**Hand-over: SOS pendant for the landline telephone**

I visited a telephone maker that sells big-button landline sets to older people living alone. They want a one-button radio alarm to wear round the neck. A press makes the telephone dial for help. About 50,000 a year, packed with the telephone.

- **Radio:** their base set listens at 433.92 MHz for a fixed code. It should hear the pendant from 30 m, through the house.
- **Pressing:** fingers are weak and often miss the middle, so 4 N should be enough anywhere on the button. A short jab must do. In a panic some will press with a thumb's full strength, say 100 N, and it must survive. The button must be findable by touch, and the wearer must see that it is sending.
- **False calls:** none when it lies face down on a table, or with a forearm across it (rounded to about 50 mm radius).
- **Size:** case within 40 x 60 mm and 16 mm thick; at most 25 g with cord and battery.
- **Cord:** the loop is 700 to 900 mm round, to go over the head. If it catches, it must come open before the pull on the pendant reaches 50 N, and nothing else may give first.
- **Battery:** a type that any supermarket sells, lasting two years with a test call a month. A relative changes it with household tools; a small child must not get at it.
- **Use:** worn day and night, indoors and dry. They don't ask for water protection. It gets dropped, from 1 m.

It is a cheap product: cost matters more than looks.

We have the usual means of a small-electronics firm: board assembly, moulding, printing, welding and gluing benches, and suppliers for castings, turned and pressed metal, rubber, textiles, springs and catalogue parts.

## Design

**What has to fit behind a thumb**

The brief gives me four loads: 4 N that must always call, a resting arm that must never call, 100 N from a frightened thumb, and up to 50 N on the cord.

The battery sets the size. Two AAA cells would give 3 V and fit the outline, but they weigh about 23 g of the 25 g allowed. A CR2032 weighs 3 g and holds 220 mAh. At an estimated 1 µA of leakage, two years take 17,500 h x 0.001 mA = 18 mAh, and test calls add little.

I put the cell behind the board and the switch in front. The front half adds up as switch 3.1, free play 0.2, rubber pad 2, cap 1.6, a touch pip 0.1 and 0.2 below the face: 7.2 mm. The rear half is board 1, cell 3.2, contact and its spring room 0.8, clearance 0.6 and wall 1.6: again 7.2 mm. So the case is 14.4 mm thick, and 15 mm over the rim round the button. Across, a 26.9 mm board, 0.35 mm of play and a 2.2 mm wall on each side make 32 mm. The height is 50 mm, with a half-round top.

**A button that works off-centre**

A loose cap in a hole is the cheap answer. But the cap is 10.2 mm, the hole 10.6 mm and the guiding wall only 1.6 mm deep, which is too short to keep it straight under an off-centre finger, and it would rattle. A hinge pin cures the rocking but adds its own play to a switch that moves only 0.25 mm. So I mould cap, flange and two spring arms in one piece of red ABS. Each arm is 2.6 x 1 mm and 6 mm long and ends in an eye, cemented on a peg of the front shell. The button swings about the middle of the arms, 12.2 mm above its centre.

The switch is a bought 6 x 6 mm tact switch that clicks at 1 N. The arms add 2 x 2,200 MPa x 0.217 mm⁴ / 6 mm x 0.041 rad / 12.2 mm = 0.53 N, so the centre needs about 1.5 N. Leverage makes that 1.2 N on the lower pip, 2.2 N on the upper one and 1.53 N x 12.2 / 7.1 = 2.6 N at the cap's top edge. A 2.6 N switch, which clicks about 0.1 mm later, would take 5.6 N there: that is the price of the short arms.

A stiff post on the switch would leave no room for tolerances: stop it early and some units never call, stop it late and the thumb crushes the switch. Instead a 4 x 2 mm disc of EPDM, 40 Shore A, sits between them. The click comes after about 0.5 mm: 0.2 of play, 0.25 of switch travel and the rest in the rubber. At 1.1 mm two legs under the flange land on the board and take the load. The swing brings the lower leg down further than the upper, so their ends are cut on a slope and land flat. By then the rubber has given 1.1 - 0.2 - 0.25 = 0.65 mm, and I estimate 10 to 15 N on the switch. With a press in the middle, an arm at full stroke carries 0.6 N x 15.2 mm = 9 N·mm at its eye, over 0.43 mm³: about 20 MPa, half of what ABS yields at. A hard press near the upper edge bends the arms more: the stress there, with the sharp corners at the eyes, has to be worked out and then tested.

Against false calls the button sits in a recess 14.4 mm across. A rim round it stands 0.6 mm over the face and 0.8 mm over the highest pip, so a table doesn't touch the button. With its edge rounded, the recess is 15 mm wide at the top of the rim, so an arm, taken at its worst as a ball of 50 mm radius, bulges in by 7.5² / (2 x 50) = 0.56 mm and stays 0.24 mm clear. Without the rim it would move the button 0.36 mm, and a cap that a tall switch has lifted by 0.3 mm would go 0.66 mm, past its click at about 0.3. Five pips, 0.1 mm high, mark it for the fingertip.

**Sending, and showing it**

A surface acoustic wave resonator holds the carrier, since a hand nearby would pull a plain coil and capacitor off frequency. A 1 µF capacitor with 1 MΩ across it keeps the transmitter on for about a second after a jab. A red LED flickers with the code, under a tinted polycarbonate light pipe 8.8 mm below the button's centre. The antenna is a track at the board's lower end, away from the cell. None of these electronics are in the model yet, nor an encoder for the fixed code.

**The cell, the relative and the child**

Snap fits would save two screws, but a child could pull them open. A separate battery door needs another mould and still a screw. So the whole rear shell comes off with two 2 x 8 mm thread-forming screws, and a notch takes a blade to start it. Each screw passes 1.4 mm of well floor and the 1 mm board, and enters the front boss by 5.6 mm. The same screws clamp the board.

The cell's small pole lies on a gold pad of the board. A phosphor bronze bridge, 0.3 mm thick and nickel-plated, presses on the can with two fingers, together about 1.8 N by estimate. The cell slides in from below up to a stop tab, which leaves it 0.7 mm off centre. Four sloped ribs in the rear shell catch up to 1.3 mm and centre it as the case shuts. They then leave it about 0.5 mm of play sideways and 0.4 mm lengthways, clear of tab and legs, so a reversed cell isn't shorted once the case is shut.

**Where the cord pulls**

A lug on top would add about 5 mm of height, while the arch above the board is idle. I put an oval slot of 7.4 x 3 mm there, through both shells, and scoop the top thin round it. The 3 mm polyester braid passes round the bar above the slot, and a crimped brass sleeve gathers it into an eye. The sleeve is plated with tin, as nickel may trouble an allergic wearer. The braid's ends meet in a bought breakaway clasp that opens at 10 N in the strand. That is 20 N on the pendant if the cord slides freely round the neck, but friction keeps part of the pull from the clasp: a coefficient of 0.4 over a quarter turn on each side makes it 20 N x 1.9 = 38 N. A clasp that opens at 20 N would let it reach 76 N. The bar is 1.6 mm high at its middle and about 2.1 mm thick in each shell. With built-in ends, 38 N x 7.4 mm / 8 = 35 N·mm over about 1.4 mm³, as its edges are rounded, gives 25 MPa.

**Making 50,000 a year**

Both shells, button and light pipe are injection moulded, and the volume carries the moulds. The shells are white ABS with 1.6 mm faces. All openings lie along the pull, so the moulds need no slides. The side walls are 2.2 mm because they split into a 1.0 mm lip, a 0.15 mm gap and a 1.05 mm outer wall. The gate sits at the top, on the bar, which keeps a weld line out of it. The pad is die-cut from self-adhesive sheet, the bridge comes from a progressive die, and the sleeve is stamped as an open U. Cell, switch, screws, cord and clasp are bought.

Assembly starts with the front shell face down: cement in the button, press in the light pipe, stick in the pad. The soldered board, with its cell, goes onto the pegs. Then come rear shell, screws, cord, sleeve and clasp. Every unit makes a test call.

**Against the brief**

- Case 32 x 50 x 15 mm, of 40 x 60 x 16: met. Mass about 21 g, of 25: met.
- 4 N anywhere: the cap itself needs 2.6 N at most, at its top edge. But the rim takes part of a press that misses the middle, so 4 N at the cap's edge is to be tested with fingertips; if it fails, the recess must widen and the arm's sum be redone.
- Findable by touch: the rim is 0.6 mm high and the pips 0.1 mm; to be tried by older fingers, and the pips can grow if the rim grows with them. Table: met; a tall switch can lift the cap by up to 0.3 mm, but it then still lies 0.5 mm under the rim. Forearm: clear as a rigid shape at nominal sizes; a lifted cap is moved 0.56 + 0.3 - 0.8 = 0.06 mm, of the 0.3 mm or so to its click. Soft flesh bulges in further, so this and a night's sleep on it are to be tested, and the 16 mm leave 1 mm for a higher rim; a knuckle can still set it off.
- 100 N thumb: to be tested. The board spans 18.5 mm between the ribs behind it. Legs and switch bend it with about 250 N·mm, which over 4 mm³ at the bridge's holes gives about 62 MPa. That won't break it, but it flexes under soldered parts; if their joints crack, it must be thicker.
- Short jab, visible sending, 433.92 MHz and 30 m: to be tested on the first boards.
- Loop: 825 mm of cord, less 55 in eye and sleeve, plus 8 inside the clasp, is about 780 mm, within 700 to 900: met. Release below 50 N: 38 N on the pendant by the sum above, friction included, with the bar at 25 MPa, where ABS yields at about 40. The clasp's scatter isn't in that: each must open by 13 N. So light a clasp will part more easily in daily wear; this, the release and the crimp's hold are to be tested.
- Supermarket cell, changed with household tools: met, though the 4.4 mm wells need a slim cross-head screwdriver. Shut to a child: it takes a tool, but the case must also hold through the drop, impact and crush tests of IEC 62368-1 for coin cells, not yet made. Two years: to be tested, as leakage is an estimate.
- Dry indoor use: met, without a gasket. 1 m drop: to be tested.
- Cheap: not costed; parts, moulds and handwork must be priced before release.

Some weak spots stay open. At their worst together, the tolerances of the button's stack could reach 0.6 mm, which is all of the stroke left after the click; hence the test call, and the legs must be trimmed to the first mouldings. The cemented eyes depend on careful work and need a jig. The solid plastic beside the scoop may sink, and then has to be cored out. The rear shell stays tied to the cord while the cell is changed, with the board in the open. And a weak cell shows only as a dark lamp: the telephone maker must say whether that is warning enough.

design.py (build123d, millimetres) builds the pieces and their assembly, and ends with product, the parts list, where each made piece names the folder of its shop programs. Its other words: bodies: what moves as one, the first standing still; joins: how the copies of a body hold; joints: a tree, each at 0 in the pose drawn; flexible: thin and springy; stops: copies that meet at the end of a range; followers: pushed along until they touch; order: each copy with the way it comes from, and how far; show: about six seconds of the product at work; stands: false if it is held, hung or bolted down; set: formed after fitting; along: threaded on before the wire is fixed; in_place: wound, tied or threaded where it sits; limbs: a latch, tab or flap that bends as part of its piece; yearly: how many are made in a year; spec: the ratings, loads, sizes and flows of such a product.

FILE: design.py
"""SOS neck pendant: a one-button 433.92 MHz transmitter on a cord."""
from math import asin, cos, degrees, radians, sin, tan

from build123d import *


# Case. In its pieces X runs across, Y up from the lower edge and Z outward from the seam.
WIDTH, HEIGHT, CORNER_R, EDGE_R = 32, 50, 4, 3.5
HALF, WALL, SIDE, RIB = 7.2, 1.6, 2.2, 1  # depth of a shell, face wall, side wall and ribs
CEILING = HALF - WALL
SIDE_DRAFT, DRAFT, ROOT_R = 2, 1, 0.4
LIP, LIP_H, LIP_PLAY, REBATE_H = 1, 1.6, 0.15, 1.8
SCOOP_Y, SCOOP_R, SCOOP_BLEND = 59.4, 16, 0.8
SCOOP_FLOOR_R, TAB = 9, 2  # the scoop's floor and its height over the seam
SLOT_Y, SLOT_W, SLOT_H, SLOT_BLEND = 46.9, 7.4, 3, 0.4
NOTCH_W, NOTCH_H = 5, 0.6  # pry notch

# Button and lamp
BUTTON_Y, BUTTON_HOLE, BUTTON_RECESS = 24.5, 10.6, 14.4
LAMP_Y, LAMP_HOLE, LAMP_RECESS = 15.7, 3.3, 6.7
RECESS, RECESS_SLOPE, RECESS_NECK_R, RECESS_BLEND = 0.8, 30, 0.6, 0.5  # depth and slope
RIM_W, RIM_H = 2, 0.6  # a rim round the recess keeps an arm off the button
SEAT = CEILING - RECESS  # the back of the wall behind the recess
BUTTON_D, BUTTON_DOME, BUTTON_EDGE_R = 10.2, 0.3, 0.4
PIP_R, PIP_H, PIP_CIRCLE_R = 1, 0.1, 3.9
BUTTON_SUNK = 0.2
CAP_BORE, FLANGE_W, FLANGE_T, FLANGE_R = 6.8, 11.6, 1.2, 1
FLANGE_PLAY = 0.3  # the cap can ride up on a tall switch without pressing it
FLANGE_Z = SEAT - FLANGE_PLAY - FLANGE_T
RELIEF_W, RELIEF_R = 7, 0.8  # room for the switch
LEG_W, LEG_T, LEG_PITCH = 9, 1.2, 9.7
PAD_D, PAD_T, PAD_SEAT_D, PAD_SEAT_H = 4, 2, 4.6, 0.4
ARM_W, ARM_T, ARM_L = 2.6, 1, 6  # the button's two spring arms
EYE_D, EYE_BORE = 3.6, 1.65  # their ends, cemented on the pegs
FOOT_D, FOOT_H, POCKET_D, POCKET_H = 5.3, 2.3, 3.2, 1.2  # the light pipe's foot, over a 0603 LED
PIPE_SLEEVE_D, PIPE_PLAY, PIPE_EDGE_R = 5.3, 0.2, 0.2
PIPE_GRIP, GRIP_H = 0.04, 2  # the light pipe's press fit and its length

# Screws and board
SCREWS = [(0, 8.2), (0, 37.8)]
BOSS_D, PILOT_D, PILOT_L, CLEAR_D = 4.4, 1.6, 6.1, 2.4  # for thread-forming screws 2 x 8, with 4 of full thread in the boss
WELL_D, WELL_BORE, WELL_FLOOR = 6.4, 4.4, 1.4
SCREW_D, SCREW_L, SCREW_HEAD_D, SCREW_HEAD_H = 2, 8, 3.8, 1.66
BOARD_T, BOARD_PLAY = 1, 0.35  # the board's front lies in the seam
PEG_X, PEG_Y, PEG_D, PEG_HOLE = 7.5, 41.5, 1.5, 1.7  # they carry the button's eyes and locate the board
PEGS = [(-PEG_X, PEG_Y), (PEG_X, PEG_Y)]
RESTS, REST_L = [(-9, 4.4), (9, 4.4)], 3  # ribs under the board's lower corners

# Tact switch 6 x 6 x 3.1, surface mount
SWITCH_W, SWITCH_H, SWITCH_BODY_H, PLUNGER_D, SWITCH_TRAVEL = 6, 3.1, 2.6, 3.5, 0.25
SWITCH_SPAN, SWITCH_PITCH, SWITCH_LEG, SWITCH_FORCE = 9, 4.5, 0.7, 1
FREE_PLAY = 0.2  # before the pad meets the switch
PAD_Z = SWITCH_H + FREE_PLAY
STROKE = 1.1  # it clicks after about 0.5; the pad takes up the rest, until the legs land on the board
HINGE = Axis((0, PEG_Y - (EYE_D + ARM_L) / 2, FLANGE_Z + ARM_T / 2), (1, 0, 0))  # the middle of the arms
SWING = degrees(asin(STROKE / (HINGE.position.Y - BUTTON_Y)))

# CR2032 cell: its small pole lies on a pad of the board, its can under the bridge; heights are over the board's back
CELL_Y, CELL_D, CELL_H, CELL_PLAY = 23, 20, 3.2, 0.3
CAN_H, POLE_D = 2.9, 17.6
CRADLE_AT, CRADLE_L = 55, 3.4  # four radial ribs: degrees from X, and their length
LEAD_IN, LEAD_IN_H = 1, 2.2  # their slopes centre the cell as the case shuts
PIN_L, PIN_W, BRIDGE_HOLE = 1.8, 1, 1.3
BRIDGE_T, BRIDGE_R, BRIDGE_W, BRIDGE_H = 0.3, 0.6, 15, 3.7
BRIDGE_SPAN, STOP_Y = 21.8, 10.7  # legs and stop tab lie beyond the cradle's play, so that a reversed cell isn't shorted
STOP_W, STOP_H, STOP_R = 6, 2.7, 0.9
FINGER_X, FINGER_ROOT, FINGER_W, FINGER_L, FINGER_TIP, FINGER_SLOT = 4.8, 4.5, 2.4, 9.6, 1, 0.6
FINGER_DIP, FINGER_RISE, FINGER_PRELOAD = 3, 15, 5.5  # degrees; both fingers together press with about 1.8 N
PLUS_L, PLUS_W = 3.6, 0.8  # a cross cut through the bridge shows the pole
BRIDGE_PINS = [(s * (BRIDGE_SPAN + BRIDGE_T) / 2, CELL_Y) for s in (-1, 1)]

# Crimp sleeve, cord and clasp, in the product's frame
SLEEVE_Z, SLEEVE_L, BARREL_X = 60, 10.5, 1.15
SLEEVE_T, BARREL_R, CURL = 0.25, 1, 235
CORD_D, STRAND_X, NECK_L = 3, 1.55, 2
EYE = [(0.9, -2.5, 53.5), (0.6, -4, 49.5), (0.4, -2.2, 47.2), (0, 0.1, SLOT_Y), (-0.4, 2.4, 47.2), (-1, 4.2, 49.5), (-1.3, 2.6, 53.5)]
HANK_AT, HANK_SLANT, HANK_L, LAY = (-9.5, 0, 92.5), 48, 12, 3.1
HANK = Plane(HANK_AT, x_dir=Vector(0, 0, 1).rotate(Axis.Y, HANK_SLANT), z_dir=Vector(1, 0, 0).rotate(Axis.Y, HANK_SLANT))
CLASP_D, CLASP_L, CLASP_JAW_D, CLASP_GRIP, CLASP_OUT = 7, 22, 2.6, 7, 11.3  # it pinches the braid, and lies behind the hank
CLASP_AT = HANK.location * Pos(0, -CLASP_OUT, HANK_L / 2)
WRAP_START, WRAP_TURNS, WRAP_PITCH = 240, 3.75, 3.2
STRANDS = [(LAY, 180), (LAY, 0), (LAY, 60), (LAY, 120), (0, 0), (LAY, 300), (LAY, 240), (10.5, 300)]  # inside the wrap, the last behind it
BIGHTS = [  # from the sleeve, to and fro through the wrap and the clasp, and back
    [(2.5, 3, 77), (7.5, 4, 80.5), (11.5, 4.5, 81.5), (15, 5, 79), (16.5, 7, 73), (11, 8.5, 69), (4, 8.5, 70.5), (-1, 4, 75.5)],
    [(-17.5, 0, 91), (-24.5, 0, 94.5), (-27, 0.5, 100.5), (-23.5, 0.5, 105.5), (-19, 0.5, 106.5), (-13.5, 0, 102.5)],
    [(6, -1.5, 84), (12, -3, 85.5), (16.5, -3, 83), (16.5, -1.5, 73.5), (12, -4, 68), (6.5, -5.5, 72.5)],
    [(-15, -3, 98.5), (-21, -3, 103.5), (-25.5, -3, 101.5), (-24, -3, 95.5), (-18.5, -3, 92.5)],
    [(-0.5, -5.5, 73.5), (3, -6.5, 67), (6, -3, 66.5), (6, -1, 71.5)],
    [(-18.5, 0.5, 95.5), (-23.5, 2.5, 99), (-21, 5.5, 104), (-16, 5.5, 103.5)],
    [(5.5, 6, 84.5), (10, 5, 88), (12, -0.5, 83.5), (10, -2.5, 79), (11, -1.5, 74), (10, 4.5, 71), (5.5, 7.5, 73.5), (1, 6, 77.5)],
    [(-15, 4, 94), (-21, 7.5, 94), (-26.5, 15.5, 98), (-26, 17.5, 103.5), (-19, 13.5, 107), (-13.5, 9.5, 101.5)],
    [(7.5, 10, 86), (15, 14, 85.5), (17, 17.5, 77.5), (14.5, 15.5, 71.5), (10, 13, 70.5), (5.5, 11.5, 74)],
    [(-17, 11.5, 100.5), (-20.5, 10.5, 104.5), (-25, 7, 103.5), (-26, 4.5, 98), (-21.5, 3.5, 92), (-15.5, 4, 89.5)],
    [(-5, -0.5, 77.5), (-3, 0, 75.5)],
]

ON_BASE = (Align.CENTER, Align.CENTER, Align.MIN)


def outline(inset=0):
    """The case's arch, drawn in by inset."""
    r, arch_y = WIDTH / 2 - inset, HEIGHT - WIDTH / 2
    with BuildSketch() as arch:
        with BuildLine():
            Polyline((-r, arch_y), (-r, inset), (r, inset), (r, arch_y))
            ThreePointArc((r, arch_y), (0, arch_y + r), (-r, arch_y))
        make_face()
        fillet(arch.vertices().group_by(Axis.Y)[0], CORNER_R - inset)
    return arch.sketch


def room_outline(grow=0):
    """The inside of the walls, which pass under the scoop, grown by grow."""
    with BuildSketch() as room:
        add(outline(SIDE - grow))
        with Locations((0, SCOOP_Y)):
            Circle(SCOOP_R - grow, mode=Mode.SUBTRACT)
        fillet(room.vertices().group_by(Axis.Y)[-1], CORNER_R - SIDE + grow)
    return room.sketch


def keyhole(grow=0):
    """The recess round button and lamp, grown by grow."""
    with BuildSketch() as shape:
        with Locations((0, BUTTON_Y)):
            Circle(BUTTON_RECESS / 2 + grow)
        with Locations((0, LAMP_Y)):
            Circle(LAMP_RECESS / 2 + grow)
        split(bisect_by=Plane.YZ)
        fillet(shape.vertices().sort_by_distance((LAMP_RECESS / 2, LAMP_Y + LAMP_HOLE, 0))[0], RECESS_NECK_R)
        mirror(about=Plane.YZ)
    return shape.sketch


def drafted(sketch, root, tip, angle=DRAFT):
    """Each face of a sketch, extruded from height root to height tip with its sides leaning in."""
    neutral = Plane((0, 0, root), z_dir=(0, 0, tip - root))
    prisms = [Solid.extrude(Pos(Z=root) * face, (0, 0, tip - root)) for face in sketch.faces()]
    return [prism.draft(prism.faces() - prism.faces().filter_by(Plane.XY), neutral, angle) for prism in prisms]


def discs(d, *places):
    with BuildSketch() as circles, Locations(*places or [(0, 0)]):
        Circle(d / 2)
    return circles.sketch


def tie_ribs():
    """A rib from each screw's boss to the end wall beside it."""
    with BuildSketch() as ribs:
        for (x, y), wall in zip(SCREWS, (SIDE, SCOOP_Y - SCOOP_R)):
            with Locations((x, (y + wall) / 2)):
                Rectangle(RIB, abs(y - wall))
    return drafted(ribs.sketch, CEILING, CEILING / 2, DRAFT / 2)


def roots(shell):
    """The edges round all that stands on the inside of a shell's face."""
    return shell.faces().filter_by(Plane.XY).filter_by_position(Axis.Z, CEILING - 0.1, CEILING + 0.1)[0].inner_wires().edges()


def half_case():
    """The solid outer form that both shells share."""
    rise, run = HALF - TAB, SCOOP_R - SCOOP_FLOOR_R
    with BuildPart() as case:
        extrude(outline(), HALF, taper=SIDE_DRAFT)
        fillet(case.faces().sort_by(Axis.Z)[-1].edges(), EDGE_R)
        with BuildSketch(Plane.YZ):
            with BuildLine():
                floor = Line((SCOOP_Y, TAB), (SCOOP_Y + SCOOP_FLOOR_R, TAB))
                bowl = TangentArc(floor @ 1, floor @ 1 + (run, rise), tangent=(1, 0))
                Polyline(bowl @ 1, bowl @ 1 + bowl % 1, (SCOOP_Y, HALF + 1), floor @ 0)
            make_face()
        revolve(axis=Axis((0, SCOOP_Y, 0), (0, 0, 1)), mode=Mode.SUBTRACT)
        fillet(case.faces().filter_by(GeomType.TORUS).sort_by_distance((0, SLOT_Y, TAB))[0].edges(), SCOOP_BLEND)
        for z in (0, HALF):
            with BuildSketch(Plane.XY.offset(z)), Locations((0, SLOT_Y)):
                Ellipse(SLOT_W / 2 + z * tan(radians(DRAFT)), SLOT_H / 2 + z * tan(radians(DRAFT)))
        loft(mode=Mode.SUBTRACT)
        fillet(case.edges(Select.LAST).filter_by_position(Axis.Z, TAB, HALF).filter_by(lambda e: (e @ 0).Z * (e @ 1).Z > 0), SLOT_BLEND)
    return case.part


def room():
    with BuildPart() as hollow:
        add(drafted(room_outline(), -LIP_H, CEILING, SIDE_DRAFT))
        fillet(hollow.faces().sort_by(Axis.Z)[-1].edges(), WALL)
    return hollow.part


def make_front_shell():
    with BuildSketch() as shoulders, Locations(*PEGS):  # the button's eyes sit on them
        Rectangle(RIB, REST_L)
    with BuildSketch() as rests, Locations(*RESTS):
        Rectangle(REST_L, RIB)
    with BuildPart() as shell:
        add(half_case())
        add(drafted(keyhole(RIM_W), HALF, HALF + RIM_H, RECESS_SLOPE))
        add(drafted(keyhole(), HALF + RIM_H, HALF - RECESS, RECESS_SLOPE), mode=Mode.SUBTRACT)
        rim, _, floor = shell.faces().filter_by(Plane.XY).sort_by(Axis.Z)[:0:-1]
        fillet(rim.edges() + floor.edges(), RECESS_BLEND)
        add(room(), mode=Mode.SUBTRACT)
        add(drafted(room_outline(LIP + LIP_PLAY), 0, REBATE_H), mode=Mode.SUBTRACT)  # rebate for the lip
        add(drafted(discs(BOSS_D, *SCREWS), CEILING, 0))
        add(drafted(discs(PEG_D, *PEGS), CEILING, -BOARD_T, DRAFT / 2))
        fillet(roots(shell), ROOT_R)
        add(tie_ribs())
        add(drafted(shoulders.sketch, HALF - WALL / 2, FLANGE_Z + FLANGE_T, DRAFT / 2))
        add(drafted(rests.sketch, CEILING, 0, DRAFT / 2))
        add(drafted(keyhole(), CEILING, SEAT, RECESS_SLOPE))  # keeps the wall even behind the recess
        add(drafted(discs(PIPE_SLEEVE_D, (0, LAMP_Y)), SEAT, FOOT_H, DRAFT / 2))
        extrude(discs(PILOT_D, *SCREWS), PILOT_L, mode=Mode.SUBTRACT)
        add(drafted(discs(BUTTON_HOLE, (0, BUTTON_Y)), SEAT, HALF), mode=Mode.SUBTRACT)
        extrude(discs(LAMP_HOLE, (0, LAMP_Y)), FOOT_H + GRIP_H, mode=Mode.SUBTRACT)
        add(drafted(discs(LAMP_HOLE, (0, LAMP_Y)), FOOT_H + GRIP_H, HALF), mode=Mode.SUBTRACT)
    return shell.part


def make_rear_shell():
    bore = CELL_D / 2 + CELL_PLAY
    with BuildSketch() as cradle, Locations((0, CELL_Y)):  # round the CR2032; it also backs the board
        for angle in (-CRADLE_AT, CRADLE_AT):
            with PolarLocations(bore + CRADLE_L / 2, 2, start_angle=angle):
                Rectangle(CRADLE_L, RIB)
    with BuildPart() as shell:
        add(half_case())
        add(drafted(room_outline(LIP), 0, -LIP_H))
        add(room(), mode=Mode.SUBTRACT)
        add(drafted(cradle.sketch, CEILING, BOARD_T, DRAFT / 2))
        with Locations((0, CELL_Y, BOARD_T)):
            Cone(bore + LEAD_IN, bore, LEAD_IN_H, align=ON_BASE, mode=Mode.SUBTRACT)
        add(drafted(discs(WELL_D, *SCREWS), CEILING, BOARD_T))
        fillet(roots(shell), ROOT_R)
        add(tie_ribs())
        add(drafted(discs(WELL_BORE, *SCREWS), HALF, BOARD_T + WELL_FLOOR), mode=Mode.SUBTRACT)
        extrude(discs(CLEAR_D, *SCREWS), HALF, mode=Mode.SUBTRACT)
        Box(NOTCH_W, 2 * LIP, NOTCH_H, align=ON_BASE, mode=Mode.SUBTRACT)
    return shell.part


def make_button():
    """A cap on a stiff flange that hangs on two spring arms: it can't rock or rattle. In the front shell's frame."""
    front, crown = FLANGE_Z + FLANGE_T, HALF - BUTTON_SUNK - PIP_H
    rim = crown - BUTTON_DOME
    r = BUTTON_D / 2 - (rim - front) * tan(radians(DRAFT))
    centre, low, high = (0, BUTTON_Y), BUTTON_Y - FLANGE_W / 2, HINGE.position.Y - ARM_L / 2
    with BuildSketch() as legs, Locations(centre), GridLocations(0, LEG_PITCH, 1, 2):  # they carry a hard press past the switch
        Rectangle(LEG_W, LEG_T)
    with BuildSketch() as relief, Locations(centre):
        RectangleRounded(RELIEF_W, RELIEF_W, RELIEF_R)
    with BuildPart() as button:
        with BuildSketch(Plane.XZ.offset(-BUTTON_Y)):
            with BuildLine():
                Polyline((r, rim), (BUTTON_D / 2, front), (0, front), (0, crown))
                TangentArc((0, crown), (r, rim), tangent=(1, 0))
            make_face()
        revolve(axis=Axis((*centre, 0), (0, 0, 1)))
        fillet(button.edges().filter_by(lambda e: e.is_closed).sort_by(Axis.Z)[-1], BUTTON_EDGE_R)
        for out, count in ((0, 1), (PIP_CIRCLE_R, 4)):  # pips
            with Locations((*centre, crown - BUTTON_DOME * (out / r) ** 2 + PIP_H - PIP_R)), PolarLocations(out, count):
                Sphere(PIP_R, rotation=(90, 90, 0))
        with BuildSketch(Plane.XY.offset(FLANGE_Z)) as flange:
            Polygon((0, low), (FLANGE_W / 2, low), (PEG_X + ARM_W, high), (0, high), align=None)
            mirror(about=Plane.YZ)
            fillet(flange.vertices(), FLANGE_R)
        extrude(amount=FLANGE_T)
        add(drafted(legs.sketch, FLANGE_Z, 0))
        split(bisect_by=Plane(Face.make_rect(WIDTH, WIDTH).rotate(HINGE, -SWING)))  # both legs land flat
        with BuildSketch(Plane.XY.offset(FLANGE_Z)), Locations(*PEGS):  # arms
            Rectangle(ARM_W, PEG_Y - high, align=(Align.CENTER, Align.MAX))
        extrude(amount=ARM_T)
        for end in (0, front):  # eyes, shut in between the pegs' shoulders and the board
            add(drafted(discs(EYE_D, *PEGS), FLANGE_Z, end))
        add(drafted(discs(EYE_BORE, *PEGS), 0, front, DRAFT / 2), mode=Mode.SUBTRACT)
        add(drafted(relief.sketch, FLANGE_Z, front), mode=Mode.SUBTRACT)
        add(drafted(discs(CAP_BORE, centre), front, PAD_Z + PAD_T - PAD_SEAT_H), mode=Mode.SUBTRACT)
        add(drafted(discs(PAD_SEAT_D, centre), front, PAD_Z + PAD_T), mode=Mode.SUBTRACT)
    return button.part


def make_pad():  # self-adhesive, 40 Shore A: it takes up the tolerances and limits the force on the switch
    with BuildPart() as pad:
        extrude(discs(PAD_D), PAD_T)
    return pad.part


def make_light_pipe():
    with BuildPart() as pipe:
        add(drafted(discs(FOOT_D), PIPE_PLAY, FOOT_H))
        extrude(Pos(Z=FOOT_H) * discs(LAMP_HOLE + PIPE_GRIP), GRIP_H)
        add(drafted(discs(LAMP_HOLE - PIPE_PLAY), FOOT_H + GRIP_H, HALF - RECESS))
        fillet(pipe.faces().sort_by(Axis.Z)[-1].edges(), PIPE_EDGE_R)
        add(drafted(discs(POCKET_D), 0, POCKET_H), mode=Mode.SUBTRACT)
    return pipe.part


def make_board():
    with BuildPart() as board:
        with BuildSketch():
            add(room_outline(-BOARD_PLAY))
            add([discs(CLEAR_D, *SCREWS), discs(PEG_HOLE, *PEGS), discs(BRIDGE_HOLE, *BRIDGE_PINS)], mode=Mode.SUBTRACT)
        extrude(amount=BOARD_T)
    return board.part


def make_plus_contact():
    """A bridge over the CR2032's can. The cell slides in from +Y, along two spring fingers, up to a stop tab."""
    x = BRIDGE_SPAN / 2
    knee = Vector(FINGER_ROOT, BRIDGE_H)
    crest = knee + Vector(-FINGER_L, 0).rotate(Axis.Z, FINGER_DIP)
    tip = crest + Vector(-FINGER_TIP, 0).rotate(Axis.Z, -FINGER_RISE)
    with BuildPart() as bridge:
        with BuildSketch(Plane.XZ):
            with BuildLine():
                FilletPolyline((-x, -PIN_L), (-x, BRIDGE_H), (x, BRIDGE_H), (x, -PIN_L), radius=BRIDGE_R)
                offset(amount=BRIDGE_T, side=Side.LEFT)
            make_face()
        extrude(amount=BRIDGE_W / 2, both=True)
        with Locations((0, 0, -PIN_L)), GridLocations(0, BRIDGE_W, 1, 2):
            Box(WIDTH, BRIDGE_W - PIN_W, PIN_L, align=ON_BASE, mode=Mode.SUBTRACT)
        with BuildSketch(Plane.YZ):  # stop tab
            with BuildLine():
                FilletPolyline((-STOP_Y, BRIDGE_H - STOP_H), (-STOP_Y, BRIDGE_H), (0, BRIDGE_H), radius=STOP_R)
                offset(amount=BRIDGE_T, side=Side.LEFT)
            make_face()
        extrude(amount=STOP_W / 2, both=True)
        with BuildSketch(Plane.XY.offset(BRIDGE_H)):
            with Locations((0, FINGER_ROOT + FINGER_SLOT)), GridLocations(2 * FINGER_X, 0, 2, 1):
                Rectangle(FINGER_W + 2 * FINGER_SLOT, FINGER_L + FINGER_TIP + 2 * FINGER_SLOT, align=(Align.CENTER, Align.MAX))
            Rectangle(PLUS_L, PLUS_W)
            Rectangle(PLUS_W, PLUS_L)
        extrude(amount=BRIDGE_T, mode=Mode.SUBTRACT)
        with BuildSketch(Plane.YZ.offset(-FINGER_X), Plane.YZ.offset(FINGER_X)):
            with BuildLine():
                FilletPolyline(tip, crest, knee, knee + Vector(FINGER_SLOT, 0), radius=[BRIDGE_R + BRIDGE_T, BRIDGE_R])
                offset(amount=BRIDGE_T, side=Side.LEFT)
            make_face()
        extrude(amount=FINGER_W / 2, both=True)
    return bridge.part


def make_crimp_sleeve():
    """Two barrels that meet at the front."""
    with BuildPart() as sleeve:
        with BuildSketch():
            with BuildLine():
                back = Line((0, BARREL_R), (BARREL_X, BARREL_R))
                JernArc(back @ 1, back % 1, BARREL_R, -CURL)
                offset(amount=SLEEVE_T, side=Side.RIGHT)
            make_face()
            mirror(about=Plane.YZ)
        extrude(amount=SLEEVE_L)
    return sleeve.part

def make_cord():
    """One length, squeezed in the sleeve: an eye below, and above it the neck loop, wound into a hank, with both ends in the clasp."""
    up, top = Vector(0, 0, 1), SLEEVE_Z + SLEEVE_L
    strands = []
    for k, (r, angle) in enumerate(STRANDS):
        ends = [HANK.from_local_coords((r * cos(radians(angle)), r * sin(radians(angle)), z)) for z in (HANK_L, 0)]
        strands.append(Line(*ends[:: (-1) ** k]))
    tails = [CLASP_AT * Line((0, 0, z), (0, 0, z - CLASP_GRIP)) for z in (CLASP_L / 2, CLASP_GRIP - CLASP_L / 2)]
    wrap = HANK.location * Rot(Z=WRAP_START) * Helix(WRAP_PITCH, WRAP_TURNS * WRAP_PITCH, 2 * LAY)
    starts = [((STRAND_X, 0, top + NECK_L), up)] + [(run @ 1, run % 1) for run in (*strands, tails[1], wrap)]
    ends = [(run @ 0, run % 0) for run in (*strands, tails[0], wrap)] + [((-STRAND_X, 0, top + NECK_L), -up)]
    bights = [Spline(a, *via, b, tangents=(leave, arrive), tangent_scalars=(1, 1)) for (a, leave), via, (b, arrive) in zip(starts, BIGHTS, ends)]
    eye = Spline((STRAND_X, 0, SLEEVE_Z - NECK_L), *EYE, (-STRAND_X, 0, SLEEVE_Z - NECK_L), tangents=(-up, up), tangent_scalars=(1, 1))
    with BuildPart() as cord:
        for path in (eye, *strands, *tails, wrap, *bights):
            with BuildSketch(Plane(path @ 0, z_dir=path % 0)):
                Circle(CORD_D / 2)
            sweep(path=path)
        for s in (-1, 1):
            for x, z, r in ((STRAND_X, SLEEVE_Z - NECK_L, CORD_D / 2), (BARREL_X, SLEEVE_Z, BARREL_R), (BARREL_X, top, BARREL_R), (STRAND_X, top + NECK_L, CORD_D / 2)):
                with BuildSketch(Plane((s * x, 0, z))):
                    Circle(r)
            loft(ruled=True)
    return cord.part


def make_clasp():
    with BuildPart() as clasp:
        Cylinder(CLASP_D / 2, CLASP_L)
        fillet(clasp.edges().filter_by(GeomType.CIRCLE), 1.5)
        Torus(CLASP_D / 2, 0.2, mode=Mode.SUBTRACT)  # where the halves meet
        with Locations(*clasp.faces().filter_by(Plane.XY)):
            Hole(CLASP_JAW_D / 2, CLASP_GRIP)
    return clasp.part


def make_switch_body():
    side = SWITCH_W / 2
    leg = [(side - 0.3, 1), (side - 0.3, 1.3), (side + 0.7, 1.3), (side + 0.7, 0.3), (SWITCH_SPAN / 2, 0.3), (SWITCH_SPAN / 2, 0), (side + 0.4, 0), (side + 0.4, 1)]
    with BuildPart() as body:
        Box(SWITCH_W, SWITCH_W, SWITCH_BODY_H - 0.4, align=ON_BASE)
        Box(SWITCH_W - 0.3, SWITCH_W - 0.3, SWITCH_BODY_H, align=ON_BASE)  # steel cover
        with Locations((0, 0, SWITCH_BODY_H)):
            with GridLocations(0.76 * SWITCH_W, 0.76 * SWITCH_W, 2, 2):
                Cylinder(0.4, 0.2, align=ON_BASE)  # pegs that rivet it on
            Cylinder(PLUNGER_D / 2 + 0.1, 2.6, mode=Mode.SUBTRACT)
        for y in (-SWITCH_PITCH / 2, SWITCH_PITCH / 2):
            with BuildSketch(Plane.XZ.offset(y)):
                with BuildLine():
                    Polyline(*leg, close=True)
                make_face()
                mirror(about=Plane.YZ)
            extrude(amount=SWITCH_LEG / 2, both=True)
    return body.part


def make_switch_plunger():
    with BuildPart() as plunger:
        with Locations((0, 0, SWITCH_BODY_H)):
            Cylinder(PLUNGER_D / 2, 2 * (SWITCH_H - SWITCH_BODY_H))
        chamfer(plunger.faces().sort_by(Axis.Z)[-1].edges(), 0.15)
    return plunger.part


def make_cell():
    """CR2032: the can is plus, the small pole on top minus."""
    with BuildPart() as cell:
        Cylinder(CELL_D / 2, CAN_H, align=ON_BASE)
        fillet(cell.edges().filter_by(GeomType.CIRCLE), 0.4)
        Cylinder(POLE_D / 2, CELL_H, align=ON_BASE)
        fillet(cell.faces().sort_by(Axis.Z)[-1].edges(), 0.15)
    return cell.part


def make_screw():
    with BuildPart() as screw:
        with BuildSketch(Plane.XZ):
            Polygon((0, -SCREW_L), (0.2, -SCREW_L), (SCREW_D / 2, 0.8 * SCREW_D - SCREW_L), (SCREW_D / 2, 0),
                    (SCREW_HEAD_D / 2, 0), (SCREW_HEAD_D / 2, SCREW_HEAD_H), (0, SCREW_HEAD_H), align=None)
        revolve(axis=Axis.Z)
        fillet(screw.faces().sort_by(Axis.Z)[-1].edges(), 0.7)
        with BuildSketch(Plane.XY.offset(SCREW_HEAD_H)):  # cross recess
            Rectangle(SCREW_D, 0.5)
            Rectangle(0.5, SCREW_D)
        extrude(amount=-1, mode=Mode.SUBTRACT)
    return screw.part


FRONT = Rot(90, 0, 0)
REAR = FRONT * Rot(0, 180, 0)

if __name__ == "__main__":
    switch_at = FRONT * Pos(0, BUTTON_Y)
    screw = make_screw()
    assembly = Compound(children=[
        FRONT * make_front_shell(),  # Front shell-1
        REAR * make_rear_shell(),  # Rear shell-1
        FRONT * make_button(),  # Button-1
        FRONT * Pos(0, BUTTON_Y, PAD_Z) * make_pad(),  # Pad-1
        FRONT * Pos(0, LAMP_Y) * make_light_pipe(),  # Light pipe-1
        FRONT * Pos(0, 0, -BOARD_T) * make_board(),  # Board-1
        switch_at * make_switch_body(),  # Switch body-1
        switch_at * make_switch_plunger(),  # Switch plunger-1
        REAR * Pos(0, CELL_Y, BOARD_T) * Rot(Z=180) * make_plus_contact(),  # Plus contact-1
        FRONT * Pos(0, CELL_Y, -BOARD_T - CELL_H) * make_cell(),  # Cell-1
        *[REAR * Pos(x, y, BOARD_T + WELL_FLOOR) * screw for x, y in SCREWS],  # Screw
        Pos(0, 0, SLEEVE_Z) * make_crimp_sleeve(),  # Crimp sleeve-1
        Pos(0, 0, 0) * make_cord(),  # Cord-1
        CLASP_AT * make_clasp(),  # Clasp-1
    ])

SWITCH = f"tactile switch 6 x 6 x {SWITCH_H}, surface mount, {SWITCH_FORCE} N"
AHEAD, BEHIND = [0, -1, 0], [0, 1, 0]

product = {
    "name": "SOS neck pendant",
    "yearly": 50000,
    "pieces": {
        "Front shell": {"folder": "front_shell", "material": "ABS", "finish": "white plastic"},
        "Rear shell": {"folder": "rear_shell", "material": "ABS", "finish": "white plastic"},
        "Button": {"folder": "button", "material": "ABS", "finish": "#da0603 plastic"},
        "Pad": {"folder": "pad", "material": "rubber EPDM", "finish": "black rubber"},
        "Light pipe": {"folder": "light_pipe", "material": "PC", "finish": "#6b6058 clear"},
        "Board": {"folder": "board", "material": "FR4", "finish": "white plastic"},  # the finish is a white solder mask
        "Plus contact": {"folder": "plus_contact", "material": "phosphor bronze", "finish": "nickel", "flexible": True},
        "Crimp sleeve": {"folder": "crimp_sleeve", "material": "brass C260", "finish": "tin", "set": True},
        "Switch body": {"bought": SWITCH, "material": "pa6", "finish": "black plastic", "grams": 0.25},
        "Switch plunger": {"bought": SWITCH, "material": "pom", "finish": "grey plastic", "grams": 0.025},
        "Cell": {"bought": "lithium coin cell CR2032, 3 V, 0.22 Ah", "material": "nickel steel can with filling", "finish": "steel", "grams": 3},
        "Screw": {"bought": "TAPPING 2x8"},
        "Cord": {"bought": "braided polyester cord 3 mm x 825", "material": "polyester cord", "finish": "white fabric", "grams": 3.5},
        "Clasp": {"bought": "breakaway clasp 7 x 22 for 3 mm cord, opens at 10 N", "material": "pom", "finish": "white plastic", "grams": 1},
    },
    "bodies": {"case": ["Front shell-1"], "plunger": ["Switch plunger-1"]},
    "joins": [
        ["Pad-1", "Button-1", "glue"],
        ["Button-1", "Front shell-1", "glue"],
        ["Light pipe-1", "Front shell-1", "press"],
        ["Switch body-1", "Board-1", "solder"],
        ["Plus contact-1", "Board-1", "solder"],
        ["Crimp sleeve-1", "Cord-1", "crimp"],
        ["Clasp-1", "Cord-1", "clamp"],
        ["Cord-1", "Front shell-1", "linked"],
        ["Cord-1", "Rear shell-1", "linked"],
    ],
    "joints": [
        {"name": "click", "type": "slide", "on": "case", "moves": "plunger", "at": [0, -SWITCH_H, BUTTON_Y], "axis": BEHIND, "range": [0, SWITCH_TRAVEL]},
    ],
    "limbs": [
        {"name": "press", "of": "Button-1", "box": [[-WIDTH / 2, 0, 0], [WIDTH / 2, HINGE.position.Y, HALF]],
         "at": list(HINGE.located(FRONT).position), "axis": list(HINGE.direction), "range": [0, SWING], "with": ["Pad-1"]},
    ],
    "followers": [{"joint": "click", "between": ["Switch plunger-1", "Pad-1"], "toward": -1}],  # the switch's dome pushes the plunger back
    "stops": [{"joint": "press", "at": SWING, "between": ["press", "Board-1"]}],
    "order": [
        {"put": ["Front shell-1"]},
        {"put": ["Button-1", "Light pipe-1"], "from": BEHIND, "travel": 15},
        {"put": ["Pad-1"], "from": BEHIND, "travel": 15},
        {"group": "transmitter", "steps": [
            {"put": ["Board-1"]},
            {"put": ["Switch body-1", "Switch plunger-1"], "from": AHEAD, "travel": 10},
            {"put": ["Plus contact-1"], "from": BEHIND, "travel": 10},
            {"put": ["Cell-1"], "from": [0, 0, -1], "travel": 35},
        ]},
        {"put": ["@transmitter"], "from": BEHIND, "travel": 15},
        {"put": ["Rear shell-1"], "from": BEHIND, "travel": 15},
        {"put": ["Screw-1", "Screw-2"], "from": BEHIND, "travel": 15},
        {"put": ["Cord-1"], "in_place": "threaded"},
        {"put": ["Crimp sleeve-1"], "from": BEHIND, "travel": 20},
        {"put": ["Clasp-1"], "along": "Cord-1"},  # each half is snapped onto a cord end, and the hank is wound last
    ],
    "show": [
        {"move": {"press": SWING}, "seconds": 1.2},
        {"light": True, "seconds": 2.5},
        {"move": {"press": 0}, "seconds": 0.6},
        {"light": True, "seconds": 1},  # the call goes on for a second after the button is let go
        {"light": False, "seconds": 0.7},
    ],
    "stands": False,
    "spec": {
        "grams": 21,
        "volts": 3,
        "work": [{"drive": "press", "by": "finger", "out": "click", "travel": SWITCH_TRAVEL, "newtons": SWITCH_FORCE}],
        "loads": [
            {"joint": "press", "newtons": 100},  # a thumb's full force
            {"on": "Front shell-1", "newtons": 38, "way": [0, 0, 1], "at": [0, -TAB / 2, SLOT_Y + SLOT_H / 2]},  # the bars of both shells share this pull
        ],
    },
}
